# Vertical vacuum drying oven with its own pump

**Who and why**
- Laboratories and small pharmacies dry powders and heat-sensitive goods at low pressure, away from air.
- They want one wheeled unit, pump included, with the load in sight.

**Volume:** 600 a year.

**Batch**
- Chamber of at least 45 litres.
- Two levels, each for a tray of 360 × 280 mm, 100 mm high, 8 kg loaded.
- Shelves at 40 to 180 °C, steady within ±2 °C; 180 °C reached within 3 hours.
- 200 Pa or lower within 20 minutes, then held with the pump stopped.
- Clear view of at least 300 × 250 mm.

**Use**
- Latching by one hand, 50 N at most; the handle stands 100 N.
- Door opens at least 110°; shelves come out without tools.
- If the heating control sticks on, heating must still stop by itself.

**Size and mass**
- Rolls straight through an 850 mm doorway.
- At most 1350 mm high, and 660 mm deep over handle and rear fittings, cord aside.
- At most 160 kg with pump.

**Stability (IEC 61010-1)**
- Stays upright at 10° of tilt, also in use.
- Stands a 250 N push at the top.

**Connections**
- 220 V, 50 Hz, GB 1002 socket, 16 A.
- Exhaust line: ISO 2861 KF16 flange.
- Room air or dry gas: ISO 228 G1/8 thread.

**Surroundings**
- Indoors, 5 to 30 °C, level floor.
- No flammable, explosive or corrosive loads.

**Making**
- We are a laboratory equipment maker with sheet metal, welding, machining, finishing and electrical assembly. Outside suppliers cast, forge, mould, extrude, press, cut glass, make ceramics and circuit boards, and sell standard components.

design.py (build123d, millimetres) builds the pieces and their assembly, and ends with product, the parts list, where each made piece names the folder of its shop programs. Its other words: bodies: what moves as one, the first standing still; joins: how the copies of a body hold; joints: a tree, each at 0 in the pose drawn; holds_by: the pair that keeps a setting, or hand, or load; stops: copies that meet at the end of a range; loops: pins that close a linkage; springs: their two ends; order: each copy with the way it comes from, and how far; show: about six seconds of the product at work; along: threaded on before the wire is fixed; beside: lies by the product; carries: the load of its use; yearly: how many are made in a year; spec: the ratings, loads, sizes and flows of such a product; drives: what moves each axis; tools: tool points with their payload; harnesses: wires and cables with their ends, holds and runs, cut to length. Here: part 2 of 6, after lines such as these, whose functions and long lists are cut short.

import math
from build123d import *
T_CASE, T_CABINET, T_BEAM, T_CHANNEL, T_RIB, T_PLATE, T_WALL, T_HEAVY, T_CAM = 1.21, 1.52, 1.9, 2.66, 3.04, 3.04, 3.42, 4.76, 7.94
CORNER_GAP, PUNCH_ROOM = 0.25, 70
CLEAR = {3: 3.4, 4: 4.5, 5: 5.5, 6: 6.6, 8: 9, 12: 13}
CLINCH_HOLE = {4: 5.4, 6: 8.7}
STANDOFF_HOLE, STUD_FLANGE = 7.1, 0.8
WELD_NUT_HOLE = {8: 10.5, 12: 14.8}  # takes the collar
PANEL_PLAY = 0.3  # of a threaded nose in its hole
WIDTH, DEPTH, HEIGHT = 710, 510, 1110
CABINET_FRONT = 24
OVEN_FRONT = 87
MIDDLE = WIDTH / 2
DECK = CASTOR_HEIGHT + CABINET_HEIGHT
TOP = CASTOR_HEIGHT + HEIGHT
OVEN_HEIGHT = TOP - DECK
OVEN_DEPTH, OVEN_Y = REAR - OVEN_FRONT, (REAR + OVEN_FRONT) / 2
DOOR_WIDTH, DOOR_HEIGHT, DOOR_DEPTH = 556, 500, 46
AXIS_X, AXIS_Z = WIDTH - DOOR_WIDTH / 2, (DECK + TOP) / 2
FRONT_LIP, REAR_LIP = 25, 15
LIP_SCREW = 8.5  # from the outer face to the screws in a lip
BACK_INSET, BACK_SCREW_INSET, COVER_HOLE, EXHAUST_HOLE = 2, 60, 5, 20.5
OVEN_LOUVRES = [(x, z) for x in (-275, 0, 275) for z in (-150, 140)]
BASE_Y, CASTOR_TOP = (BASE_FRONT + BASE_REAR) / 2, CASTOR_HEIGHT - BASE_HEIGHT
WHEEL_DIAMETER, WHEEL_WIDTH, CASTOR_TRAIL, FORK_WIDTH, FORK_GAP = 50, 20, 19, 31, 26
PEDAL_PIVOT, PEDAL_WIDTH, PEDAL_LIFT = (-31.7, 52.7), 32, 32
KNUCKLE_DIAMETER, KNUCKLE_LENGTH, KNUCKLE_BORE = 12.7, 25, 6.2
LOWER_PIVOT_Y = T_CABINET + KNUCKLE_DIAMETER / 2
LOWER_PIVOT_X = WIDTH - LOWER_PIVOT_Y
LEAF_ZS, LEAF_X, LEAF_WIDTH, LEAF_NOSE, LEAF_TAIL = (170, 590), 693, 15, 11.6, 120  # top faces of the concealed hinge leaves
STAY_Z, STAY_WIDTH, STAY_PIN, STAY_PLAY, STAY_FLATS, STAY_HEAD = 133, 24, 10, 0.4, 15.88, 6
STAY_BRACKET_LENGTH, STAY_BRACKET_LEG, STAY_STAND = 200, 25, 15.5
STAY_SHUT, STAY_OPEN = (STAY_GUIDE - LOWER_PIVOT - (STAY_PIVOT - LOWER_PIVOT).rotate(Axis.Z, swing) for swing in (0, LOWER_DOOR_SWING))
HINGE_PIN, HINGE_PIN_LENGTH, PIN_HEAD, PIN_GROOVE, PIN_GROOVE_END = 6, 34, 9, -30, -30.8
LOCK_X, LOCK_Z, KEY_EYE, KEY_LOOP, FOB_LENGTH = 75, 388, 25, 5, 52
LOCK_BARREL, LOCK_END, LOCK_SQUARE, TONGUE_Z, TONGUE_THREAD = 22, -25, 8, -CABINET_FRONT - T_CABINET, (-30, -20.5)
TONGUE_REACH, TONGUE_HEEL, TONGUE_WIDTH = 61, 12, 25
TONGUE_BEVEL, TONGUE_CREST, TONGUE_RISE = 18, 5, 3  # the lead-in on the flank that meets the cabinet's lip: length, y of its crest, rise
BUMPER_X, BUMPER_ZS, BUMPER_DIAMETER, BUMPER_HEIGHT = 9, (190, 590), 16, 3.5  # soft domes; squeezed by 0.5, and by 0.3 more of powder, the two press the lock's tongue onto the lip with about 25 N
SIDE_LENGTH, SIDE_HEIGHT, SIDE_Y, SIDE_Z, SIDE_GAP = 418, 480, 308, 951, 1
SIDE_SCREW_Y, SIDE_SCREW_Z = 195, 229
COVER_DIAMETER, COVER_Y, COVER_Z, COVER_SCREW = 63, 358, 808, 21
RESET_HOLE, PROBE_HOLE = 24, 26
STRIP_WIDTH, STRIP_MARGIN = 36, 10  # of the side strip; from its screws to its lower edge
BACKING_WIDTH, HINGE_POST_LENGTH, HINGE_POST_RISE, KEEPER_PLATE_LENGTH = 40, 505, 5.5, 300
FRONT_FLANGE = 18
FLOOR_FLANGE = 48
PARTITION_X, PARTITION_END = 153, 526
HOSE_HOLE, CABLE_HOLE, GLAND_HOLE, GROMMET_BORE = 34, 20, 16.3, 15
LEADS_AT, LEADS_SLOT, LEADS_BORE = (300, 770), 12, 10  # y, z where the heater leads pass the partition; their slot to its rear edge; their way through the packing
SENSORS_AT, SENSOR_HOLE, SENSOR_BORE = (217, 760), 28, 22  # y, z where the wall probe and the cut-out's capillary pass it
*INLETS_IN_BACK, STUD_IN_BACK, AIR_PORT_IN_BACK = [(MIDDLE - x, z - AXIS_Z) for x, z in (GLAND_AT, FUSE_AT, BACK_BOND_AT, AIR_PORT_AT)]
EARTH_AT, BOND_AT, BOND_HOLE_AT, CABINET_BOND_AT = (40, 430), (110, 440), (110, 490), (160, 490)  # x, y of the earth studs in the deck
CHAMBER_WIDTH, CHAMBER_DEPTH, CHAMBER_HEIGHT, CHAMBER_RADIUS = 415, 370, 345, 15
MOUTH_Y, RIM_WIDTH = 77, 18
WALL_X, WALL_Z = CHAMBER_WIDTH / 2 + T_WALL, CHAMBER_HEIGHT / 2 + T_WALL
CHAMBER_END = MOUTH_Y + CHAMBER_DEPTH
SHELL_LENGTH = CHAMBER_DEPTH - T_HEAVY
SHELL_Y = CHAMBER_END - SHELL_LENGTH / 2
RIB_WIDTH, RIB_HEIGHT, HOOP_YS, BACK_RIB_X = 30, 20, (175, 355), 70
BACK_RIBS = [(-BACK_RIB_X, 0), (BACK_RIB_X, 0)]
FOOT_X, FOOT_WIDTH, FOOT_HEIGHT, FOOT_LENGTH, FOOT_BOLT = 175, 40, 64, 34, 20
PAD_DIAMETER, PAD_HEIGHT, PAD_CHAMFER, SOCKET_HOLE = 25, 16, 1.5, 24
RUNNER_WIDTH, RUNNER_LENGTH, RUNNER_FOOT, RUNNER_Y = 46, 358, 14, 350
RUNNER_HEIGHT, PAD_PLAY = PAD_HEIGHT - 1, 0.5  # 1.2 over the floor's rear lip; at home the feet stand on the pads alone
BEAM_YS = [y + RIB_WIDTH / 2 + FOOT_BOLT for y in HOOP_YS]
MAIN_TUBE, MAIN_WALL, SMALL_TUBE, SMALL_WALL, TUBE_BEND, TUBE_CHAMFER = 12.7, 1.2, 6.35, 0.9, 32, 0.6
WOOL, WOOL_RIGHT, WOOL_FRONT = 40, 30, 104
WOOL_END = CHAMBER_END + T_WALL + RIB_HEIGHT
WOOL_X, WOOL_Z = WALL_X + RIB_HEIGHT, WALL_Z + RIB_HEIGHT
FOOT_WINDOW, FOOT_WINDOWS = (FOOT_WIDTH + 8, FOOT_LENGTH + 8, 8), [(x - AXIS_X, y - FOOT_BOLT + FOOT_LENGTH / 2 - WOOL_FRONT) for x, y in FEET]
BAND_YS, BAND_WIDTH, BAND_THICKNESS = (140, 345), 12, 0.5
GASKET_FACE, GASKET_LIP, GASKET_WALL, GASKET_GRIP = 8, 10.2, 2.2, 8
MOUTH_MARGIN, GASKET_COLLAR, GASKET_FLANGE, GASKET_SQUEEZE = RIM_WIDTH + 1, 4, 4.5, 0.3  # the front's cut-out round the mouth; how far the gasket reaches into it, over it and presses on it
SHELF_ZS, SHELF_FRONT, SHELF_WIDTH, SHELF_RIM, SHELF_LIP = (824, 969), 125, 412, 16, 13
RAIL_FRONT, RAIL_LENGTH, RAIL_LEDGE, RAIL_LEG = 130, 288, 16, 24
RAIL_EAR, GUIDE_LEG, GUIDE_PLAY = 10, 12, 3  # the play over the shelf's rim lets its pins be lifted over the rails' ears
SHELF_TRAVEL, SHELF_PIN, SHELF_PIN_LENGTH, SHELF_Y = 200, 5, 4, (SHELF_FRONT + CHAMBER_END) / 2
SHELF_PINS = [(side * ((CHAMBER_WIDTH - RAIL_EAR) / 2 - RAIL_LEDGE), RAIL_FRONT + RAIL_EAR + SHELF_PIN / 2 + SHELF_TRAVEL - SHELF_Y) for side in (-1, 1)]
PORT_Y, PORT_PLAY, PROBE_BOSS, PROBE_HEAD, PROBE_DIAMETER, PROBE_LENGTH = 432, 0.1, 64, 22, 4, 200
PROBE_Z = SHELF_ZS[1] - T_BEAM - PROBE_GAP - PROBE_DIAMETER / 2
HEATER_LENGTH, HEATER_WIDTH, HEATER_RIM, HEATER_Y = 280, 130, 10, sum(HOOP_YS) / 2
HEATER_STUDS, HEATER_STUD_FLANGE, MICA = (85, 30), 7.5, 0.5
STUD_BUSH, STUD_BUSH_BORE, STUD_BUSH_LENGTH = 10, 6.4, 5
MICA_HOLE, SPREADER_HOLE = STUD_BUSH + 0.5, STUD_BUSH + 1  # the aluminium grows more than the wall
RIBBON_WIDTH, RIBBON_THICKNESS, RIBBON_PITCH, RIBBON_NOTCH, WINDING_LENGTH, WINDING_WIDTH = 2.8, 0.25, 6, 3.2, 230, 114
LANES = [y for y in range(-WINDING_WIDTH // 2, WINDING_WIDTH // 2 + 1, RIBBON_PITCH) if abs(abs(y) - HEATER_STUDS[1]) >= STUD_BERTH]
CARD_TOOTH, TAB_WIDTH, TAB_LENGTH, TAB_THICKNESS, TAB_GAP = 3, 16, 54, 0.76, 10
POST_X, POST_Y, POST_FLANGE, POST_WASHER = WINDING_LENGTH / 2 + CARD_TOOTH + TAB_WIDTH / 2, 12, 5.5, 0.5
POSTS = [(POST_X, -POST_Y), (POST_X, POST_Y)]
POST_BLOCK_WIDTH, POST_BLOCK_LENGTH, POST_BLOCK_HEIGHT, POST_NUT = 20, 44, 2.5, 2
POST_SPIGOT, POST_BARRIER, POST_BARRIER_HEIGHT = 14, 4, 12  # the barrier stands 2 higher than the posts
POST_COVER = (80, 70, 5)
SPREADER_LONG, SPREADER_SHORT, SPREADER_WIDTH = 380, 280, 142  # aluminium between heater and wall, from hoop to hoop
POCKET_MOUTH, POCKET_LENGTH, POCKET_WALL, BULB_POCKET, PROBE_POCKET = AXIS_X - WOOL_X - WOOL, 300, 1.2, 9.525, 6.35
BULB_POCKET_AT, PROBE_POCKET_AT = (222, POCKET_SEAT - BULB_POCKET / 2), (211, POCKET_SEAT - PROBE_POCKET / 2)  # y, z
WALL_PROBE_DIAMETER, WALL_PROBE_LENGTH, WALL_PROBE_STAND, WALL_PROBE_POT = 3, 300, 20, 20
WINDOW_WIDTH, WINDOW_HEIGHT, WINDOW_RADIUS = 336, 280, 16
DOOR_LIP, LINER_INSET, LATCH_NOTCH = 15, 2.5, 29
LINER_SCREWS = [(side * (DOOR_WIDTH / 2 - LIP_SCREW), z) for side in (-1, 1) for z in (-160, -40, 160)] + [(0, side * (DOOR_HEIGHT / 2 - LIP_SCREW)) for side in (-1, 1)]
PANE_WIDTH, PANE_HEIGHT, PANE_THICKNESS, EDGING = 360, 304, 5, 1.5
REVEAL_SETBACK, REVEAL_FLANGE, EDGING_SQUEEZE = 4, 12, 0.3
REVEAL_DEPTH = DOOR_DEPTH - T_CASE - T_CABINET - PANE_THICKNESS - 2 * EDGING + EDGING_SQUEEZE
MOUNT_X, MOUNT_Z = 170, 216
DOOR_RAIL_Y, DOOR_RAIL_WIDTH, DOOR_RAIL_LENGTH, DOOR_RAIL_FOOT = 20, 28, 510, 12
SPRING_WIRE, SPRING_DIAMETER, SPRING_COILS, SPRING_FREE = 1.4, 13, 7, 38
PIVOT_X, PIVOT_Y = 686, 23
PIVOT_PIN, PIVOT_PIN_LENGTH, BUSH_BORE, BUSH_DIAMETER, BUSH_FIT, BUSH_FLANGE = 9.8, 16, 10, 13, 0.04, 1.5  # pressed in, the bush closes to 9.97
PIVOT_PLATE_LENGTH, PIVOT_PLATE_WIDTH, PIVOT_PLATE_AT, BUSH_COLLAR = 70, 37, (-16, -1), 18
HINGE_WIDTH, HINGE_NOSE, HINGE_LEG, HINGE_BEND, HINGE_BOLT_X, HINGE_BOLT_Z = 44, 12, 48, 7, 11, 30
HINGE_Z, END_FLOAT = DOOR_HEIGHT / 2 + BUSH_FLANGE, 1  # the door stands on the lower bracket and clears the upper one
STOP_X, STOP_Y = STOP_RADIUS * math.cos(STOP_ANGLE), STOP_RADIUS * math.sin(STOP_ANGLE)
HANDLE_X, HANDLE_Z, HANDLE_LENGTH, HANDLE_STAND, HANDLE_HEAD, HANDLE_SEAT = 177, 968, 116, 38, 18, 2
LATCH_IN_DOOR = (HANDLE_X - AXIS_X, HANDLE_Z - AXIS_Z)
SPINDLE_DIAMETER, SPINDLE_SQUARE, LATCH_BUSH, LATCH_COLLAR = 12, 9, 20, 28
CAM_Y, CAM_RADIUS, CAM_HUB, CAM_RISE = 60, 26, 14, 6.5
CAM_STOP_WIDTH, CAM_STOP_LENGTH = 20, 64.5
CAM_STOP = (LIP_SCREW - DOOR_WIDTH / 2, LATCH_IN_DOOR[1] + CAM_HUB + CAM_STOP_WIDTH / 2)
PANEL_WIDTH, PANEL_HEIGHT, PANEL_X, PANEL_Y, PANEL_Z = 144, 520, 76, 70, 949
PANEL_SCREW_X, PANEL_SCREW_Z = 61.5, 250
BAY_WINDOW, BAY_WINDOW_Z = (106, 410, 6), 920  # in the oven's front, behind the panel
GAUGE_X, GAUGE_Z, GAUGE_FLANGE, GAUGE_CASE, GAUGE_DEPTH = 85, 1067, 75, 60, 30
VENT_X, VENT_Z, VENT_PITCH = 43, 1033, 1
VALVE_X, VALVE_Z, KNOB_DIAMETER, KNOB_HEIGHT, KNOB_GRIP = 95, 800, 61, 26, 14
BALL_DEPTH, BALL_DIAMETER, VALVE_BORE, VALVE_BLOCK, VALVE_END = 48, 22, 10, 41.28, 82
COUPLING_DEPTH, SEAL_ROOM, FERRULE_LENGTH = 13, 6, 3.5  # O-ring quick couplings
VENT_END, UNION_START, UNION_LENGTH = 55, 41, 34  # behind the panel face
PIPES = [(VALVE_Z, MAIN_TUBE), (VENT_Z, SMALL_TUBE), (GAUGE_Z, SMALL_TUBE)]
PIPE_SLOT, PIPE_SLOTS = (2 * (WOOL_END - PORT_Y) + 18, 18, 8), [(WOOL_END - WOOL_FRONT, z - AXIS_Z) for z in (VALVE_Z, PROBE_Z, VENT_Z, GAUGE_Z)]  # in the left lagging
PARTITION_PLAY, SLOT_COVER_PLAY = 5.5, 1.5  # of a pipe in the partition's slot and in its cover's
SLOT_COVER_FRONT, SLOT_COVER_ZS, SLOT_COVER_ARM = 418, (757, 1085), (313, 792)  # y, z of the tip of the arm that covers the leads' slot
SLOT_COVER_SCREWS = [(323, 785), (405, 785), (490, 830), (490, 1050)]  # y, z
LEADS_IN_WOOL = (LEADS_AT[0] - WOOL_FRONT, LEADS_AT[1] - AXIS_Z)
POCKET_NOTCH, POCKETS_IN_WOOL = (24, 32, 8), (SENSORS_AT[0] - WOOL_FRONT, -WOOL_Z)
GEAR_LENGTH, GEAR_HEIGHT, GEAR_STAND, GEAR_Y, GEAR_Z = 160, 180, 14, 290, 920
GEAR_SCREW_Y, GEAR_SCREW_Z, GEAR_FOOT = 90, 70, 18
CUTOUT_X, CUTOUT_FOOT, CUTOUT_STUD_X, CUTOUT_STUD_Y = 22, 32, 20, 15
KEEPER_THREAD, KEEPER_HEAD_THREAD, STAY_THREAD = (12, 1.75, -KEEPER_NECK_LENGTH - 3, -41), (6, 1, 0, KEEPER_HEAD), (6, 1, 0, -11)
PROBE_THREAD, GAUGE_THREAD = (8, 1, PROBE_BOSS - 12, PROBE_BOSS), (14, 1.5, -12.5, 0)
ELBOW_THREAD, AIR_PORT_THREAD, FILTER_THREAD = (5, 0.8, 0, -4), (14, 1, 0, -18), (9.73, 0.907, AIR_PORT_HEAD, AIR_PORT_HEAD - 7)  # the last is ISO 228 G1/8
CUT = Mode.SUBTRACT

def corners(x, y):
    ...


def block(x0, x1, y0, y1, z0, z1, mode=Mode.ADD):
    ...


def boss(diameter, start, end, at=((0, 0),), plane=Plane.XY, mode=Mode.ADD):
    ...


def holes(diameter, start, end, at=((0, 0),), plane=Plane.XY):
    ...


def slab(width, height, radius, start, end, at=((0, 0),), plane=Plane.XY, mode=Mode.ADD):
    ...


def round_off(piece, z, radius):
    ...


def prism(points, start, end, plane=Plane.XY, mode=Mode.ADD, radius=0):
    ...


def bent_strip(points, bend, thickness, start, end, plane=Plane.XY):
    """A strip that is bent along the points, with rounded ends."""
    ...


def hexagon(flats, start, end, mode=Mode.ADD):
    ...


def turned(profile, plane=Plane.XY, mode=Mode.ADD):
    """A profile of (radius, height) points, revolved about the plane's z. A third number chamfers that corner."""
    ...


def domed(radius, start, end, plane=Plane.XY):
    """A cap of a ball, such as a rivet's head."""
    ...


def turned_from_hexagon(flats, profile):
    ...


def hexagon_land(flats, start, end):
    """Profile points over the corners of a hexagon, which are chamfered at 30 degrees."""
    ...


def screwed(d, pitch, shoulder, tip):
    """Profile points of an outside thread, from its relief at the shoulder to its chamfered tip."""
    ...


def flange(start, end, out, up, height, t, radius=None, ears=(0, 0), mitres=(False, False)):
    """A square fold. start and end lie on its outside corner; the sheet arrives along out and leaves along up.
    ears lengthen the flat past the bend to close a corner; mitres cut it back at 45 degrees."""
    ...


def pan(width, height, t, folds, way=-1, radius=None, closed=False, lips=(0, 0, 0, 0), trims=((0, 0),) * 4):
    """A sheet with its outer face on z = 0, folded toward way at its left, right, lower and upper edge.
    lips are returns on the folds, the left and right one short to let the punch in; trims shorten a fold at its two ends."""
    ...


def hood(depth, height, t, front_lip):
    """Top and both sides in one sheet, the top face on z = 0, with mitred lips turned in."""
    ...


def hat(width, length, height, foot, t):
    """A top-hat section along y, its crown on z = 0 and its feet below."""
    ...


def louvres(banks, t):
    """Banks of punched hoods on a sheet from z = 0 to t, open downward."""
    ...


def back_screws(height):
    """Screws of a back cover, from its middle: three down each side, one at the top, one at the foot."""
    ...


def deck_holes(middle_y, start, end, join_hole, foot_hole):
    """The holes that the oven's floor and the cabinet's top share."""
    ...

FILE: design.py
def make_hinge_leaf():  # it comes through a notch in the cabinet's lip, and its tail is welded along the side wall
    left, right = (LEAF_X - LOWER_PIVOT_X + side * LEAF_WIDTH / 2 for side in (-1, 1))
    wall, lip, corner = WIDTH - T_CABINET - LOWER_PIVOT_X, CABINET_FRONT + T_CABINET - LOWER_PIVOT_Y, 2
    with BuildPart() as leaf:
        prism([(left, -4), (right, -4), (right, lip), (wall - corner, lip), (wall, lip + corner), (wall, lip + LEAF_TAIL), (right, lip + LEAF_TAIL), (left, lip + LEAF_WIDTH)], -T_PLATE, 0)
        boss(LEAF_NOSE, -T_PLATE, 0)
        holes(KNUCKLE_BORE, -T_PLATE, 0)
    return leaf.part


def make_stay_bracket():
    with BuildPart() as bracket:
        pan(STAY_BRACKET_LENGTH, STAY_BRACKET_LEG, T_PLATE, (0, 0, STAY_BRACKET_LEG, 0))
        holes(CLEAR[6], -T_PLATE, 0, [(0, STAY_STAND - STAY_BRACKET_LEG / 2)])
    return bracket.part


def make_door_stay():  # the far end of its slot stops the open door
    near, far = STAY_SHUT.length - 3, STAY_OPEN.length - STAY_PLAY / 2
    with BuildPart() as stay:
        with BuildSketch():
            SlotCenterPoint((far / 2, 0), (far, 0), STAY_WIDTH)
            SlotCenterPoint(((near + far) / 2, 0), (far, 0), STAY_PIN + STAY_PLAY, mode=CUT)
            Circle((STAY_PIN + STAY_PLAY / 2) / 2, mode=CUT)
        extrude(amount=T_PLATE)
    return stay.part


def make_stay_screw():
    r, shoulder = STAY_PIN / 2, T_PLATE + STAY_PLAY
    with BuildPart() as screw:
        turned_from_hexagon(STAY_FLATS, [(0, STAY_THREAD[3]), *screwed(*STAY_THREAD)[::-1], (r, 0, 0.2), (r, shoulder),
                                         *hexagon_land(STAY_FLATS, shoulder, shoulder + STAY_HEAD), (0, shoulder + STAY_HEAD)])
    return screw.part


def make_hinge_knuckle():
    with BuildPart() as knuckle:
        boss(KNUCKLE_DIAMETER, 0, KNUCKLE_LENGTH)
        holes(KNUCKLE_BORE, 0, KNUCKLE_LENGTH)
        chamfer(knuckle.edges().filter_by(GeomType.CIRCLE), 0.4)
    return knuckle.part


def make_cabinet_hinge_pin():  # with the groove of a DIN 6799 clip 5
    r, head, groove, tip = HINGE_PIN / 2, PIN_HEAD / 2, (HINGE_PIN - 1) / 2, -HINGE_PIN_LENGTH
    with BuildPart() as pin:
        turned([(0, 2), (head, 2, 0.5), (head, 0), (r, 0), (r, PIN_GROOVE), (groove, PIN_GROOVE), (groove, PIN_GROOVE_END), (r, PIN_GROOVE_END), (r, tip, 0.6), (0, tip)])
    return pin.part


def make_door_bumper():
    with BuildPart() as bumper:
        domed(BUMPER_DIAMETER / 2, 0, BUMPER_HEIGHT)
    return bumper.part


def make_lock_body():
    with BuildPart() as body:
        turned([(8.1, 7), (13, 7), (19, 1.5), (19, 0), (LOCK_BARREL / 2, 0), (LOCK_BARREL / 2, LOCK_END), (8.1, LOCK_END)])
        fillet(body.edges().group_by(Axis.Z)[-1].sort_by(SortBy.RADIUS)[-1], 9)
    return body.part


def make_lock_plug():
    with BuildPart() as plug:
        turned([(0, 9), (8.2, 9), (9, 8.2), (9, 7.05), (8, 7.05), (8, TONGUE_Z), (0, TONGUE_Z)])
        slab(LOCK_SQUARE, LOCK_SQUARE, 0, TONGUE_THREAD[0], TONGUE_Z)
        holes(5, *TONGUE_THREAD)
        slab(2, 8, 0, -12, 9, mode=CUT)
    return plug.part


def lock_tongue_blank():
    with BuildPart() as blank:
        slab(TONGUE_REACH + TONGUE_HEEL, TONGUE_WIDTH, 8, 0, T_HEAVY, [((TONGUE_HEEL - TONGUE_REACH) / 2, 0)])
        slab(LOCK_SQUARE + 0.1, LOCK_SQUARE + 0.1, 0, 0, T_HEAVY, mode=CUT)
    return blank.part


def make_lock_tongue():
    blank = lock_tongue_blank()
    with BuildPart() as tongue:
        add(blank)
        prism([(TONGUE_CREST, T_HEAVY), (-TONGUE_WIDTH / 2, T_HEAVY), (-TONGUE_WIDTH / 2, T_HEAVY - TONGUE_RISE)], -TONGUE_REACH, TONGUE_BEVEL - TONGUE_REACH, Plane.YZ, CUT)  # lead-in
    return tongue.part


def make_key():
    with BuildPart() as key:
        block(-1, 1, -4, 4, -12, 15)
        boss(16, -1, 1, [(0, KEY_EYE - 4.5)], Plane.YZ)
        holes(3, -1, 1, [(0, KEY_EYE)], Plane.YZ)
    return key.part


def make_key_tie():
    with BuildPart() as tie:
        Torus(KEY_LOOP, 1.1)
        tail = Plane.XY.rotated((0, 0, -45))
        slab(6, 5, 1, -1.8, 1.8, [(KEY_LOOP + 3, 0)], tail)
        bent_strip([(KEY_LOOP + 7, 0), (32, -1.5), (80, 3)], 120, 6, -0.6, 0.6, tail)
    return tie.part


def make_key_fob():
    with BuildPart() as fob:
        with BuildSketch(Plane.XZ):
            with BuildLine():
                flank = ThreePointArc((3.4, -2.8), (6.8, -34), (6.2, -FOB_LENGTH))
                Polyline(flank @ 0, (0, -2.8), (0, -FOB_LENGTH), flank @ 1)
            make_face()
        revolve(axis=Axis.Z)
        round_off(fob, -FOB_LENGTH, 3.5)
        boss(6, -1, 1, plane=Plane.YZ)
        holes(3, -1, 1, plane=Plane.YZ)
    return fob.part


def make_castor_stem():
    with BuildPart() as stem:
        turned([(0, CASTOR_TOP + 25), (6, CASTOR_TOP + 25), (6, CASTOR_TOP), (15, CASTOR_TOP), (18, 67), (18, 62), (5, 62), (5, 57.4), (9, 57.4), (9, 55), (0, 55)])
    return stem.part


def make_castor_fork():
    axle, outer, inner = (-CASTOR_TRAIL, WHEEL_DIAMETER / 2), FORK_WIDTH / 2, FORK_GAP / 2
    with BuildPart() as fork:
        prism([(15, 59), (15, 48), (-11, 17), (-26, 17), (-29, 44), (-36, 49), (-36, 57), (-24, 59)], -outer, outer, Plane.YZ, radius=3)
        block(-inner, inner, -40, 20, 13, 57.5, CUT)
        block(-inner, inner, -40, -23, 13, 60, CUT)
        boss(38, 57.5, 61.95)
        holes(10.2, 57.5, 62)
        boss(6, -outer, outer, [axle], Plane.YZ)
        boss(3.5, -outer, outer, [PEDAL_PIVOT], Plane.YZ)
        for side in (-1, 1):
            domed(6.5, side * outer, side * (outer + 4), Plane.YZ.shift_origin((0, *axle)))
            domed(3, side * outer, side * (outer + 1.4), Plane.YZ.shift_origin((0, *PEDAL_PIVOT)))
    return fork.part


def make_castor_wheel():
    r, half, hub = WHEEL_DIAMETER / 2, WHEEL_WIDTH / 2, FORK_GAP / 2 - 0.2
    with BuildPart() as wheel:
        turned([(0, -half), (r - 6, -half), (r, 1 - half), (r, half - 1), (r - 6, half), (0, half)])
        fillet(wheel.edges().filter_by(GeomType.CIRCLE).sort_by(SortBy.RADIUS)[-2:], 4.5)
        for side in (-1, 1):
            turned([(7, side * half), (8, side * (half - 3)), (16, side * (half - 3)), (17.5, side * half)], mode=CUT)
        boss(12, -hub, hub)
        holes(6.1, -hub, hub)
    return wheel.part


def make_castor_pedal():
    neck, toe = FORK_GAP / 2 - 0.2, PEDAL_WIDTH / 2
    with BuildPart() as pedal:
        bent_strip([(-33.7, 55.3), (-42.3, 52.7), (-45.7, 48), (-49, 38), (-55, 35.7), (-56.3, 32.7)], 2.6, 1.8, -toe, toe, Plane.YZ)
        boss(3, -toe, toe, [(-44.5, 49.7)], Plane.YZ)  # bead
        flare = [(neck, -27), (neck, -39), (toe, -51), (toe, -57.3)]
        prism(flare + [(-x, y) for x, y in reversed(flare)], 26, 60, mode=Mode.INTERSECT, radius=2)
        slab(PEDAL_WIDTH + 0.2, 34, 4, 26, 60, [(0, 48.7)], Plane.XZ, Mode.INTERSECT)
        prism([(-28.3, 55.3), (-33.7, 55.7), (-39, 53.7), (-39, 44), (-37.7, 41.8), (-32.3, 46.3), (-28.3, 50.7)], -neck, neck, Plane.YZ)  # brake shoe
        holes(3.6, -neck, neck, [PEDAL_PIVOT], Plane.YZ)
    return pedal.part


# ================================================================ oven housing
def make_oven_shell():
    t, side = T_CASE, Plane.YZ.offset(-MIDDLE)
    with BuildPart() as shell:
        hood(OVEN_DEPTH, OVEN_HEIGHT, t, 0)
        slab(SIDE_LENGTH + 2 * SIDE_GAP, SIDE_HEIGHT + 2 * SIDE_GAP, 3, 0, t, [(SIDE_Y - OVEN_Y, SIDE_Z - TOP)], side, CUT)
        holes(CLINCH_HOLE[4], -OVEN_DEPTH / 2, t - OVEN_DEPTH / 2, [(x, z - OVEN_HEIGHT / 2) for x, z in back_screws(OVEN_HEIGHT)[:-1]], Plane.XZ)
    return shell.part


def hinge_bolts():
    """x and z of the four bolts, from the pivot at the chamber's axis."""
    return [(x, z + END_FLOAT * (z > 0)) for x, z in corners(HINGE_BOLT_X, HINGE_Z - HINGE_BOLT_Z)]


def make_oven_front():
    t = T_CASE
    face = Plane.XY.shift_origin((-MIDDLE, t / 2 - AXIS_Z, 0))  # holes are placed by the machine's x and z
    with BuildPart() as front:
        pan(WIDTH - 2 * t, OVEN_HEIGHT - t, t, (FRONT_FLANGE, FRONT_FLANGE, 0, FRONT_FLANGE))
        slab(CHAMBER_WIDTH + 2 * MOUTH_MARGIN, CHAMBER_HEIGHT + 2 * MOUTH_MARGIN, CHAMBER_RADIUS + MOUTH_MARGIN, -t, 0, [(AXIS_X, AXIS_Z)], face, CUT)
        slab(*BAY_WINDOW, -t, 0, [(PANEL_X, BAY_WINDOW_Z)], face, CUT)
        holes(STANDOFF_HOLE, -t, 0, [(PANEL_X + x, PANEL_Z + z) for x, z in corners(PANEL_SCREW_X, PANEL_SCREW_Z)], face)
        holes(CLEAR[6], -t, 0, [(PIVOT_X + x, AXIS_Z + z) for x, z in hinge_bolts()], face)
        holes(CLEAR[12], -t, 0, [(HANDLE_X, HANDLE_Z - CAM_RADIUS)], face)
    return front.part


def make_oven_floor():
    t, depth, middle_y = T_CASE, OVEN_DEPTH - T_CASE, OVEN_Y + T_CASE / 2
    side, rear = FRONT_FLANGE + CORNER_GAP - 3 * t, REAR_LIP + CORNER_GAP - 3 * t
    with BuildPart() as floor:
        pan(WIDTH - 2 * t, depth, t, (FLOOR_FLANGE, FRONT_FLANGE, REAR_LIP, REAR_LIP), 1, trims=((side, 0), (side, 0), (PARTITION_X, 0), (rear, rear)))
        deck_holes(middle_y, 0, t, WELD_NUT_HOLE[8], CLEAR[8])
        holes(CLINCH_HOLE[4], -depth / 2, t - depth / 2, [(0, LIP_SCREW)], Plane.XZ)
        holes(CLINCH_HOLE[4], t - MIDDLE, 2 * t - MIDDLE, [(SIDE_Y + y - middle_y, SIDE_Z + z - DECK) for y, z in corners(SIDE_SCREW_Y, SIDE_SCREW_Z)[:2]], Plane.YZ)
        holes(5, 0, t, [(x - MIDDLE, y - middle_y) for x, y in (EARTH_AT, BOND_AT)])
        holes(4, 0, t, [(CUTOUT_X + CUTOUT_STUD_X - MIDDLE, COVER_Y + way * CUTOUT_STUD_Y - middle_y) for way in (-1, 1)])
    return floor.part


def make_partition():
    t, length = T_CASE, PARTITION_END - OVEN_FRONT - T_CASE
    face = Plane.XY.shift_origin((length / 2 - PARTITION_END, -AXIS_Z, 0))  # holes are placed by the machine's y and z
    with BuildPart() as partition:
        pan(length, OVEN_HEIGHT - 2 * t, t, (REAR_LIP, 0, REAR_LIP, REAR_LIP), trims=((0, 0), (0, 0), (0, 0), (FRONT_FLANGE, 0)))
        for y, z, width in [*((PORT_Y, z, tube + PARTITION_PLAY) for z, tube in PIPES), (*LEADS_AT, LEADS_SLOT)]:  # pipes and heater leads slide in from the rear
            slab(2 * (PARTITION_END - y) + width, width, width / 2 - 1, -t, 0, [(PARTITION_END, z)], face, CUT)
        holes(PROBE_HOLE, -t, 0, [(PORT_Y, PROBE_Z)], face)
        holes(CABLE_HOLE, -t, 0, [LEADS_AT], face)
        holes(SENSOR_HOLE, -t, 0, [SENSORS_AT], face)
        holes(CLINCH_HOLE[4], -t, 0, [(GEAR_Y + y, GEAR_Z + z) for y, z in corners(GEAR_SCREW_Y, GEAR_SCREW_Z)] + SLOT_COVER_SCREWS, face)
    return partition.part


def make_slot_cover():  # its forks slide over the pipes from the rear, and it shuts the partition's slots
    (low, high), (tip, arm), front = SLOT_COVER_ZS, SLOT_COVER_ARM, SLOT_COVER_FRONT
    face = Plane.XY.shift_origin((-PORT_Y, -AXIS_Z, 0))  # it is drawn by the machine's y and z
    with BuildPart() as cover:
        prism([(tip, low), (PARTITION_END, low), (PARTITION_END, high), (front, high), (front, arm), (tip, arm)], -T_CASE, 0, face)
        for z, width in [*((z, tube + SLOT_COVER_PLAY) for z, tube in PIPES), (PROBE_Z, PROBE_HOLE + PARTITION_PLAY)]:
            slab(2 * (PORT_Y - front) + width, width, width / 2 - 1, -T_CASE, 0, [(front, z)], face, CUT)
        nose, forks, *_, rear = cover.edges().filter_by(Axis.Z).group_by(Axis.X)
        fillet(nose + rear + forks.filter_by_position(Axis.Y, VALVE_Z - AXIS_Z, high), 2)
        holes(COVER_HOLE, -T_CASE, 0, SLOT_COVER_SCREWS, face)
    return cover.part


def make_chamber_runner():  # the chamber's feet slide in on its crown, and its holes keep the pads in place
    with BuildPart() as runner:
        hat(RUNNER_WIDTH, RUNNER_LENGTH, RUNNER_HEIGHT, RUNNER_FOOT, T_CABINET)
        holes(PAD_DIAMETER + PAD_PLAY, -T_CABINET, 0, [(0, y - RUNNER_Y) for y in BEAM_YS])
    return runner.part


def make_side_strip():
    with BuildPart() as strip:
        slab(2 * SIDE_SCREW_Y + 15, STRIP_WIDTH, 2, 0, T_CASE, [(0, STRIP_WIDTH / 2 - STRIP_MARGIN)])
        holes(CLINCH_HOLE[4], 0, T_CASE, [(-SIDE_SCREW_Y, 0), (SIDE_SCREW_Y, 0)])
    return strip.part


def make_hinge_post():
    with BuildPart() as post:
        slab(BACKING_WIDTH, HINGE_POST_LENGTH, 2, 0, T_PLATE, [(0, HINGE_POST_RISE)])
        holes(CLINCH_HOLE[6], 0, T_PLATE, hinge_bolts())
    return post.part


def make_keeper_plate():
    with BuildPart() as plate:
        slab(BACKING_WIDTH, KEEPER_PLATE_LENGTH, 2, 0, T_PLATE)
        holes(WELD_NUT_HOLE[12], 0, T_PLATE)
    return plate.part


def make_side_panel():
    x, y = SIDE_Y - COVER_Y, COVER_Z - SIDE_Z
    with BuildPart() as panel:
        slab(SIDE_LENGTH, SIDE_HEIGHT, 2, -T_CASE, 0)
        holes(COVER_HOLE, -T_CASE, 0, corners(SIDE_SCREW_Y, SIDE_SCREW_Z))
        holes(RESET_HOLE, -T_CASE, 0, [(x, y)])
        holes(CLINCH_HOLE[4], -T_CASE, 0, [(x, y + COVER_SCREW)])
    return panel.part


def make_round_cover():
    with BuildPart() as cover:
        boss(COVER_DIAMETER, 0, T_BEAM)
        holes(CLEAR[4], 0, T_BEAM, [(0, COVER_SCREW)])
    return cover.part


def make_oven_back():
    with BuildPart() as back:
        slab(WIDTH - 2 * BACK_INSET, OVEN_HEIGHT - 2 * BACK_INSET, 0, 0, T_CASE)
        holes(COVER_HOLE, 0, T_CASE, [*back_screws(OVEN_HEIGHT), STUD_IN_BACK])
        holes(GLAND_HOLE, 0, T_CASE, INLETS_IN_BACK)
        holes(AIR_PORT_THREAD[0] + PANEL_PLAY, 0, T_CASE, [AIR_PORT_IN_BACK])
        louvres(OVEN_LOUVRES, T_CASE)
    return back.part


def make_grommet(hole, bore, grip):
    with BuildPart() as grommet:
        r = hole / 2
        turned([(bore / 2, -2), (r + 2, -2), (r + 2, 0), (r, 0), (r, grip), (r + 2, grip), (r + 2, grip + 2), (bore / 2, grip + 2)])
    return grommet.part


# ================================================================ chamber
def chamber_half(way, ports):
    """Floor or roof with half of each side wall; ports are (diameter, height) in the left wall."""
    pan(2 * WALL_X, SHELL_LENGTH, T_WALL, (WALL_Z, WALL_Z, 0, 0), way, CHAMBER_RADIUS)
    for diameter, z in ports:
        holes(diameter + PORT_PLAY, -WALL_X, T_WALL - WALL_X, [(PORT_Y - SHELL_Y, z - AXIS_Z + way * WALL_Z)], Plane.YZ)


def make_chamber_lower():
    with BuildPart() as half:
        chamber_half(1, [(MAIN_TUBE, VALVE_Z)])
    return half.part


def make_chamber_upper():
    with BuildPart() as half:
        chamber_half(-1, [(MAIN_TUBE, PROBE_Z), (SMALL_TUBE, VENT_Z), (SMALL_TUBE, GAUGE_Z)])
    return half.part


def make_chamber_back():
    with BuildPart() as back:
        slab(2 * WALL_X, 2 * WALL_Z, CHAMBER_RADIUS + T_WALL, 0, T_WALL)
    return back.part


def make_chamber_rim():
    with BuildPart() as rim:
        slab(CHAMBER_WIDTH + 2 * RIM_WIDTH, CHAMBER_HEIGHT + 2 * RIM_WIDTH, CHAMBER_RADIUS + RIM_WIDTH, -T_HEAVY, 0)
        slab(CHAMBER_WIDTH, CHAMBER_HEIGHT, CHAMBER_RADIUS, -T_HEAVY, 0, mode=CUT)
    return rim.part


def hoop_rib(reach, tongue):
    """A side of a hoop. Its legs follow the chamber's corners to a mitre, and its web runs on by tongue to meet its neighbour's."""
    outer, corner, half = 2 * T_RIB, CHAMBER_RADIUS + T_WALL, RIB_WIDTH / 2
    end, depth = reach - outer, RIB_HEIGHT + corner
    pan(2 * end, RIB_WIDTH, T_RIB, (0, 0, depth, depth))
    slab(2 * (reach - RIB_HEIGHT), 2 * depth, corner, -half, half, [(0, -RIB_HEIGHT - depth)], Plane.XZ, CUT)
    for side in (-1, 1):
        prism([(side * end, -outer), (side * (reach - depth), -depth), (side * end, -depth)], -half, half, Plane.XZ, CUT)
    slab(2 * (end + tongue), RIB_WIDTH - 2 * outer, 0, -T_RIB, 0)


def make_long_rib():
    with BuildPart() as rib:
        hoop_rib(WOOL_X, 2 * T_RIB)
    return rib.part


def make_short_rib():
    with BuildPart() as rib:
        hoop_rib(WOOL_Z, T_RIB)
    return rib.part


def make_back_rib():
    with BuildPart() as rib:
        pan(2 * WALL_Z, RIB_WIDTH, T_RIB, (0, 0, RIB_HEIGHT, RIB_HEIGHT))
    return rib.part


def make_chamber_foot():
    with BuildPart() as foot:
        pan(FOOT_WIDTH, FOOT_LENGTH, T_PLATE, (0, 0, FOOT_HEIGHT, 0), 1)
        holes(WELD_NUT_HOLE[8], 0, T_PLATE, [(0, FOOT_BOLT - FOOT_LENGTH / 2)])
    return foot.part


def make_foot_pad():  # the foot rides up its chamfer from the runner
    with BuildPart() as pad:
        boss(PAD_DIAMETER, 0, PAD_HEIGHT)
        chamfer(pad.edges().filter_by(GeomType.CIRCLE), PAD_CHAMFER)
        holes(CLEAR[8], 0, PAD_HEIGHT)
    return pad.part


def make_shelf_rail():
    with BuildPart() as rail:
        pan(RAIL_LEDGE, RAIL_LENGTH, T_CABINET, (RAIL_LEG, 0, 0, 0))
        slab(2 * RAIL_EAR, RAIL_EAR, 1.5, -T_CABINET, 0, [(RAIL_LEDGE / 2, end * (RAIL_LENGTH - RAIL_EAR) / 2) for end in (-1, 1)])  # the front ear stops the shelf; with two, one rail suits both walls
    return rail.part


def make_shelf_guide():  # over the shelf's rim, it keeps the drawn shelf from tipping
    with BuildPart() as guide:
        pan(GUIDE_LEG, RAIL_LENGTH, T_CABINET, (GUIDE_LEG, 0, 0, 0), 1)
    return guide.part


def make_shelf():
    t, depth = T_BEAM, CHAMBER_END - SHELF_FRONT
    x, y = SHELF_WIDTH / 2 - 2 * t, depth / 2 - 2 * t
    with BuildPart() as shelf:
        block(-x, x, -y, y, -t, 0)
        for side in (-1, 1):
            flange((side * SHELF_WIDTH / 2, -y, -t), (side * SHELF_WIDTH / 2, y, -t), (side, 0, 0), (0, 0, 1), SHELF_RIM + t, t)
        flange((-x, depth / 2, -t), (x, depth / 2, -t), (0, 1, 0), (0, 0, 1), SHELF_RIM + t, t)
        flange((-x, -depth / 2), (x, -depth / 2), (0, -1, 0), (0, 0, -1), SHELF_LIP, t)
        holes(SHELF_PIN, -t, 0, SHELF_PINS)
    return shelf.part


def make_shelf_pin():  # its knurled head is pressed in flush, and the sheet flows into the groove under it
    r = SHELF_PIN / 2
    with BuildPart() as pin:
        turned([(0, 0), (r + 0.1, 0), (r + 0.1, -1), (r - 0.3, -1), (r - 0.3, -1.5), (r, -1.5), (r, -SHELF_PIN_LENGTH, 0.3), (0, -SHELF_PIN_LENGTH)])
    return pin.part


def make_door_gasket():
    """50 Shore A. Its lip flares outward and makes the first seal; under vacuum the glass lands on the two ribs inside it.
    Behind the rim its collar sits in the front's cut-out and its flange presses on the front: hot or cold it can't leave the rim, and the lagging is shut in."""
    outer, heel, front = RIM_WIDTH + GASKET_WALL, -T_HEAVY - GASKET_WALL, MOUTH_Y - OVEN_FRONT
    seat, collar, edge, inner = front - GASKET_SQUEEZE, front - GASKET_COLLAR, MOUTH_MARGIN + GASKET_FLANGE, MOUTH_MARGIN - GASKET_WALL
    with BuildPart() as gasket:
        with BuildSketch(mode=Mode.PRIVATE) as mouth:
            RectangleRounded(CHAMBER_WIDTH, CHAMBER_HEIGHT, CHAMBER_RADIUS)
        with BuildSketch(Plane.XZ.shift_origin((CHAMBER_WIDTH / 2, 0, 0))):
            with BuildLine():
                body = Polyline((13.5, GASKET_LIP - 0.1), (8.5, GASKET_FACE), (5.5, GASKET_FACE), (5.2, GASKET_FACE - 2.5), (4, GASKET_FACE - 2.5), (3.7, GASKET_FACE),
                                (0.7, GASKET_FACE), (0, GASKET_FACE - 1), (0, 0), (RIM_WIDTH, 0), (RIM_WIDTH, -T_HEAVY),
                                (RIM_WIDTH - GASKET_GRIP, -T_HEAVY), (RIM_WIDTH - GASKET_GRIP, heel), (inner, heel), (inner + 0.4, collar), (MOUTH_MARGIN - 0.6, collar),
                                (MOUTH_MARGIN, collar + 1.5), (MOUTH_MARGIN, seat), (edge, seat), (edge, seat + 1), (outer, seat + GASKET_WALL),
                                (outer, GASKET_WALL - 1), (outer - 1, GASKET_WALL), (10, GASKET_WALL), (10, GASKET_FACE - 2), (14.5, GASKET_LIP - 2.3))
                ThreePointArc(body @ 1, (14, GASKET_LIP), body @ 0)
            make_face()
        sweep(path=mouth.wire())
    return gasket.part


def pipe_legs(x, end):
    """From the inside of the left wall out to x, then forward to the floor of a coupling whose mouth lies end behind the panel."""
    return AXIS_X - CHAMBER_WIDTH / 2 - x, PORT_Y - PANEL_Y - end + COUPLING_DEPTH - 1


def bent_pipe(pipe, diameter, wall, across, forward):
    """Its chamfered end leads it through the coupling's O-ring."""
    with BuildLine() as path:
        FilletPolyline((0, 0), (-across, 0), (-across, -forward), radius=TUBE_BEND)
    with BuildSketch(Plane.YZ) as section:
        Circle(diameter / 2)
        Circle(diameter / 2 - wall, mode=CUT)
    sweep(section.sketch, path.wire())
    chamfer([end.outer_wire().edge() for end in pipe.faces().filter_by(GeomType.PLANE)], TUBE_CHAMFER)


def make_suction_pipe():
    with BuildPart() as pipe:
        bent_pipe(pipe, MAIN_TUBE, MAIN_WALL, *pipe_legs(VALVE_X, VALVE_END))
    return pipe.part


def make_vent_pipe():
    with BuildPart() as pipe:
        bent_pipe(pipe, SMALL_TUBE, SMALL_WALL, *pipe_legs(VENT_X, VENT_END))
    return pipe.part


def make_gauge_pipe():
    with BuildPart() as pipe:
        bent_pipe(pipe, SMALL_TUBE, SMALL_WALL, *pipe_legs(GAUGE_X, UNION_START + UNION_LENGTH))
    return pipe.part


def make_probe_boss():
    d, pitch, floor, mouth = PROBE_THREAD
    core = (d - pitch) / 2
    with BuildPart() as stub:
        turned([(core, 0, 0.3), (MAIN_TUBE / 2, 0, 0.3), (MAIN_TUBE / 2, mouth, 0.3), (d / 2, mouth, 0.2), (d / 2, floor), (core, floor)])
    return stub.part


def make_probe():
    r = PROBE_DIAMETER / 2
    with BuildPart() as probe:
        turned([(0, -PROBE_LENGTH), (r, -PROBE_LENGTH, 0.6), (r, -10), (4, -10), (4, 0), (3.5, 0), (3.5, PROBE_HEAD), (0, PROBE_HEAD)])
        hexagon(13, 0, 12)
    return probe.part


def make_wall_probe():
    r = WALL_PROBE_DIAMETER / 2
    with BuildPart() as probe:
        turned([(0, -WALL_PROBE_LENGTH), (r, -WALL_PROBE_LENGTH, 0.6), (r, 0), (2 * r, 0, 0.6), (2 * r, WALL_PROBE_POT), (0, WALL_PROBE_POT)])
    return probe.part


def spreader(length):
    slab(length, SPREADER_WIDTH, 5, 0, T_PLATE)
    holes(SPREADER_HOLE, 0, T_PLATE, corners(*HEATER_STUDS))


def make_long_spreader():
    with BuildPart() as plate:
        spreader(SPREADER_LONG)
    return plate.part


def make_short_spreader():
    with BuildPart() as plate:
        spreader(SPREADER_SHORT)
    return plate.part


def make_stud_bush():  # it stands on the stud's flange, and centres spreader, micas, card and plate
    with BuildPart() as bush:
        boss(STUD_BUSH, 0, STUD_BUSH_LENGTH)
        chamfer(bush.edges().filter_by(GeomType.CIRCLE), 0.3)
        holes(STUD_BUSH_BORE, 0, STUD_BUSH_LENGTH)
    return bush.part

def mica_sheet():
    slab(HEATER_LENGTH, HEATER_WIDTH, 3, 0, MICA)
    holes(MICA_HOLE, 0, MICA, corners(*HEATER_STUDS))


def make_inner_mica():
    with BuildPart() as sheet:
        mica_sheet()
    return sheet.part


def make_outer_mica():
    with BuildPart() as sheet:
        mica_sheet()
        holes(POST_FLANGE + 1, 0, MICA, POSTS)
    return sheet.part


def make_heater_card():  # its notches space the turns
    with BuildPart() as card:
        slab(WINDING_LENGTH + 2 * CARD_TOOTH, WINDING_WIDTH + 2 * RIBBON_PITCH, 1, 0, MICA)
        slab(CARD_TOOTH, RIBBON_NOTCH, 0, 0, MICA, [(side * (WINDING_LENGTH + CARD_TOOTH) / 2, y) for side in (-1, 1) for y in LANES], mode=CUT)
        holes(MICA_HOLE, 0, MICA, corners(*HEATER_STUDS))
    return card.part


def make_heater():  # the ribbon runs from one tab round and round the card to the other
    t, edge, end = RIBBON_THICKNESS, RIBBON_WIDTH / 2, WINDING_LENGTH / 2 + RIBBON_THICKNESS
    with BuildPart() as ribbon:
        slab(2 * end, RIBBON_WIDTH, 0, MICA, MICA + t, [(0, y) for y in LANES[1:]])
        slab(t, RIBBON_WIDTH, 0, 0, MICA, [(side * (end - t / 2), y) for side in (-1, 1) for y in LANES[1:]])
        with BuildSketch() as underside:
            for near, far in zip(LANES, LANES[1:]):
                run = [(end, near), (end - CARD_TOOTH, near), (CARD_TOOTH - end, far), (-end, far)]
                Polygon(*[(x, y + edge) for x, y in run], *[(x, y - edge) for x, y in reversed(run)], align=None)
            with Locations((end - t, LANES[0]), (end - t, LANES[-1])):
                Rectangle(TAB_WIDTH, RIBBON_WIDTH, align=(Align.MIN, Align.CENTER))
        extrude(underside.sketch, -t)
    return ribbon.part


def make_heater_tab():  # a cold end; it is clamped under the plate and lies against the card's teeth, so that its post cannot turn
    with BuildPart() as tab:
        slab(TAB_WIDTH, TAB_LENGTH, 2, 0, TAB_THICKNESS)
    return tab.part


def make_post_block():  # its spigots sit in the heater plate, and the posts' nuts clamp block and tabs to the plate
    posts = [(0, -POST_Y), (0, POST_Y)]
    with BuildPart() as insulator:
        slab(POST_BLOCK_WIDTH, POST_BLOCK_LENGTH, 5, 0, POST_BLOCK_HEIGHT)
        chamfer(insulator.edges().filter_by(Plane.XY), 0.5)
        slab(POST_BLOCK_WIDTH - 4, POST_BARRIER, 1.5, POST_BLOCK_HEIGHT, POST_BARRIER_HEIGHT)  # parts the posts, and keeps the lagging off them
        chamfer(insulator.edges().group_by(Axis.Z)[-1], 0.5)
        boss(POST_SPIGOT, -T_CABINET, 0, posts)
        chamfer(insulator.edges().group_by(Axis.Z)[0], 0.3)
        holes(CLEAR[4] + 0.3, -T_CABINET, POST_BLOCK_HEIGHT, posts)
        holes(POST_FLANGE + 1, -T_CABINET, 1 - T_CABINET, posts)
    return insulator.part


def make_post_cover():  # on the lagging, over posts and lugs
    with BuildPart() as cover:
        slab(*POST_COVER, 0, MICA)
    return cover.part


def make_heater_plate():  # presses heater and spreader to the wall; the rims keep it flat when hot
    with BuildPart() as plate:
        pan(HEATER_LENGTH, HEATER_WIDTH, T_CABINET, (0, 0, HEATER_RIM, HEATER_RIM), 1)
        holes(MICA_HOLE, 0, T_CABINET, corners(*HEATER_STUDS))
        holes(POST_SPIGOT + 0.5, 0, T_CABINET, POSTS)
    return plate.part


def pocket_tube(diameter):
    boss(diameter, 0, POCKET_LENGTH)
    holes(diameter - 2 * POCKET_WALL, 0, POCKET_LENGTH)


def make_bulb_pocket():  # the phial has 1.1 of play
    with BuildPart() as pocket:
        pocket_tube(BULB_POCKET)
    return pocket.part


def make_probe_pocket():
    with BuildPart() as pocket:
        pocket_tube(PROBE_POCKET)
    return pocket.part


def make_pocket_plug(pocket, stem):  # slit to go over the capillary or the probe, which it grips
    bore, r, head = stem / 2 - 0.05, pocket / 2 - POCKET_WALL + 0.1, pocket / 2 + 0.25
    with BuildPart() as plug:
        turned([(bore, -3), (head, -3, 0.5), (head, 0), (r, 0), (r, 10, 0.3), (bore, 10)])
        block(-0.3, 0.3, -head, 0, -3, 10, CUT)
    return plug.part


# The lagging is rigid fibre board, which is sawn and routed, and carries itself over the heaters. Rigidiser binds its dust: it has no foil, so nothing on it conducts.
# Each board is drawn about the chamber's axis, from its front edge.
def make_top_lagging():
    with BuildPart() as board:
        block(-WOOL_X - WOOL, WOOL_X + WOOL_RIGHT, 0, WOOL_END - WOOL_FRONT, 0, WOOL)
    return board.part


def make_bottom_lagging():
    with BuildPart() as board:
        block(-WOOL_X - WOOL, WOOL_X + WOOL_RIGHT, 0, WOOL_END - WOOL_FRONT, 0, WOOL)
        slab(*FOOT_WINDOW, 0, WOOL, FOOT_WINDOWS, mode=CUT)
    return board.part


def make_left_lagging():
    with BuildPart() as board:
        block(0, WOOL_END - WOOL_FRONT, -WOOL_Z, WOOL_Z, 0, WOOL)
        slab(*PIPE_SLOT, 0, WOOL, PIPE_SLOTS, mode=CUT)
        holes(CABLE_HOLE, 0, WOOL, [LEADS_IN_WOOL])
        slab(*POCKET_NOTCH, 0, WOOL, [POCKETS_IN_WOOL], mode=CUT)
    return board.part


def make_right_lagging():
    with BuildPart() as board:
        block(0, WOOL_END - WOOL_FRONT, -WOOL_Z, WOOL_Z, 0, WOOL_RIGHT)
    return board.part


def make_back_lagging():
    with BuildPart() as board:
        block(-WOOL_X - WOOL, WOOL_X + WOOL_RIGHT, -WOOL_Z - WOOL, WOOL_Z + WOOL, 0, WOOL)
        holes(5.5, 0, WOOL, BACK_RIBS)
    return board.part


def make_lagging_rope():  # shuts the heaters' air gap off from the painted front
    with BuildPart() as rope:
        slab(2 * WOOL_X, 2 * WOOL_Z, 0, 0, RIB_HEIGHT)
        slab(2 * WALL_X, 2 * WALL_Z, CHAMBER_RADIUS + T_WALL, 0, RIB_HEIGHT, mode=CUT)
    return rope.part


# Strips of fibre blanket are wound round all that passes through the boards and tamped in, so that no air flows through the heaters' gap.
def make_foot_packing():  # from the foot's bolt
    with BuildPart() as packing:
        slab(*FOOT_WINDOW, 0, WOOL, [(0, FOOT_LENGTH / 2 - FOOT_BOLT)])
        slab(FOOT_WIDTH, T_PLATE, 0, 0, WOOL, [(0, T_PLATE / 2 - FOOT_BOLT)], mode=CUT)
        holes(CLEAR[8], 0, 3)  # the bolt's tip presses in
    return packing.part


def make_pipe_packing(tube):
    length, width, radius = PIPE_SLOT
    with BuildPart() as packing:
        slab(length, width, radius, 0, WOOL, [(WOOL_END - PORT_Y, 0)])
        split(bisect_by=Plane.YZ.offset(WOOL_END - PORT_Y), keep=Keep.BOTTOM)
        holes(tube, 0, WOOL)
    return packing.part


def make_pocket_packing():
    with BuildPart() as packing:
        slab(*POCKET_NOTCH, 0, WOOL)
        split(bisect_by=Plane.ZX)
        for tube, (y, z) in ((BULB_POCKET, BULB_POCKET_AT), (PROBE_POCKET, PROBE_POCKET_AT)):
            holes(tube, 0, WOOL, [(y - SENSORS_AT[0], z - AXIS_Z + WOOL_Z)])
    return packing.part


def make_lagging_band():
    with BuildPart() as band:
        for grow, mode in ((BAND_THICKNESS, Mode.ADD), (0, CUT)):
            block(-WOOL_X - WOOL - grow, WOOL_X + WOOL_RIGHT + grow, -BAND_WIDTH / 2, BAND_WIDTH / 2, -WOOL_Z - WOOL - grow, WOOL_Z + WOOL + grow, mode)
    return band.part


# ================================================================ oven door
def make_door_pan():
    t, depth, pivot = T_CABINET, DOOR_DEPTH - T_CASE, PIVOT_X - AXIS_X
    with BuildPart() as door:
        pan(DOOR_WIDTH, DOOR_HEIGHT, t, (depth,) * 4, closed=True, lips=(DOOR_LIP,) * 4)
        slab(WINDOW_WIDTH, WINDOW_HEIGHT, WINDOW_RADIUS, -t, 0, mode=CUT)
        holes(LATCH_BUSH + PANEL_PLAY, -t, 0, [LATCH_IN_DOOR])
        holes(LATCH_NOTCH, -depth, t - depth, [LATCH_IN_DOOR])  # notch in the lip
        holes(CLINCH_HOLE[4], -depth, t - depth, LINER_SCREWS)
        slab(T_PLATE + 0.2, CAM_STOP_WIDTH + 0.2, 0, -depth, t - depth, [CAM_STOP], mode=CUT)
        holes(BUSH_DIAMETER + 0.5, -DOOR_HEIGHT / 2, DOOR_HEIGHT / 2, [(pivot, -PIVOT_Y)], Plane.XZ)
        holes(BUSH_BORE + 0.5, -DOOR_HEIGHT / 2, DOOR_HEIGHT / 2, [(pivot + STOP_X, -PIVOT_Y - STOP_Y)], Plane.XZ)
    return door.part


def make_door_liner():
    with BuildPart() as liner:
        slab(DOOR_WIDTH - 2 * LINER_INSET, DOOR_HEIGHT - 2 * LINER_INSET, 3, 0, T_CASE)
        slab(WINDOW_WIDTH + 2 * REVEAL_SETBACK, WINDOW_HEIGHT + 2 * REVEAL_SETBACK, WINDOW_RADIUS, 0, T_CASE, mode=CUT)
        holes(COVER_HOLE, 0, T_CASE, LINER_SCREWS)
        holes(SPRING_DIAMETER + 3, 0, T_CASE, corners(MOUNT_X, MOUNT_Z))
        holes(LATCH_BUSH - 1.7, 0, T_CASE, [LATCH_IN_DOOR])
        slab(T_PLATE + 2, CAM_STOP_WIDTH + 2, 1, 0, T_CASE, [CAM_STOP], mode=CUT)
    return liner.part


def make_door_rail():
    with BuildPart() as rail:
        hat(DOOR_RAIL_WIDTH, DOOR_RAIL_LENGTH, DOOR_RAIL_Y - T_CABINET, DOOR_RAIL_FOOT, T_CABINET)
        holes(CLINCH_HOLE[6], -T_CABINET, 0, [(0, -MOUNT_X), (0, MOUNT_X)])
    return rail.part


def make_pivot_plate():
    with BuildPart() as plate:
        slab(PIVOT_PLATE_LENGTH, PIVOT_PLATE_WIDTH, 2, 0, T_HEAVY, [PIVOT_PLATE_AT])
        holes(BUSH_DIAMETER, 0, T_HEAVY)
        holes(PIVOT_PIN + 0.1, 0, T_HEAVY, [(STOP_X, STOP_Y)])
    return plate.part


def make_pivot_pin():  # the door's stop pins are the same
    with BuildPart() as pin:
        boss(PIVOT_PIN, -PIVOT_PIN_LENGTH, 0)
        chamfer(pin.edges().filter_by(GeomType.CIRCLE), 0.8)
    return pin.part


def make_pivot_bush():
    r, length = (BUSH_DIAMETER + BUSH_FIT) / 2, T_CABINET + T_HEAVY
    with BuildPart() as bush:
        turned([(BUSH_BORE / 2, BUSH_FLANGE, 0.4), (BUSH_COLLAR / 2, BUSH_FLANGE, 0.3), (BUSH_COLLAR / 2, 0), (r, 0), (r, 0.8 - length), (r - 0.3, -length), (BUSH_BORE / 2, -length, 0.3)])
    return bush.part


def make_hinge_bracket():
    half, heel = HINGE_WIDTH / 2, OVEN_FRONT - PIVOT_Y
    with BuildPart() as bracket:
        block(-half, half, 0, heel - T_HEAVY - HINGE_BEND, 0, T_HEAVY)
        boss(2 * HINGE_NOSE, 0, T_HEAVY)
        flange((-half, heel, T_HEAVY), (half, heel, T_HEAVY), (0, 1, 0), (0, 0, -1), HINGE_LEG, T_HEAVY, HINGE_BEND)
        holes(PIVOT_PIN, 0, T_HEAVY)  # reamed after bending, true to the leg, so that the pin stands upright
        with BuildSketch(Plane.XZ.offset(-heel)):  # slots to square the door
            with Locations((-HINGE_BOLT_X, -HINGE_BOLT_Z), (HINGE_BOLT_X, -HINGE_BOLT_Z)):
                SlotOverall(10, CLEAR[6])
        extrude(amount=T_HEAVY, mode=CUT)
    return bracket.part


def make_outer_pane():
    with BuildPart() as pane:
        slab(PANE_WIDTH, PANE_HEIGHT, 10, 0, PANE_THICKNESS)
    return pane.part


def make_pane_edging():
    with BuildPart() as edging:
        slab(PANE_WIDTH + 2 * EDGING, PANE_HEIGHT + 2 * EDGING, 10 + EDGING, -EDGING, PANE_THICKNESS + EDGING)
        slab(PANE_WIDTH, PANE_HEIGHT, 10, 0, PANE_THICKNESS, mode=CUT)
        slab(WINDOW_WIDTH, WINDOW_HEIGHT, WINDOW_RADIUS, -EDGING, PANE_THICKNESS + EDGING, mode=CUT)
    return edging.part


def make_long_reveal():  # lines the window between liner and outer pane, and presses the pane home
    with BuildPart() as reveal:
        pan(WINDOW_WIDTH + 2 * (REVEAL_SETBACK + REVEAL_FLANGE), REVEAL_DEPTH, T_CASE, (0, 0, REVEAL_FLANGE, REVEAL_FLANGE), 1)
    return reveal.part
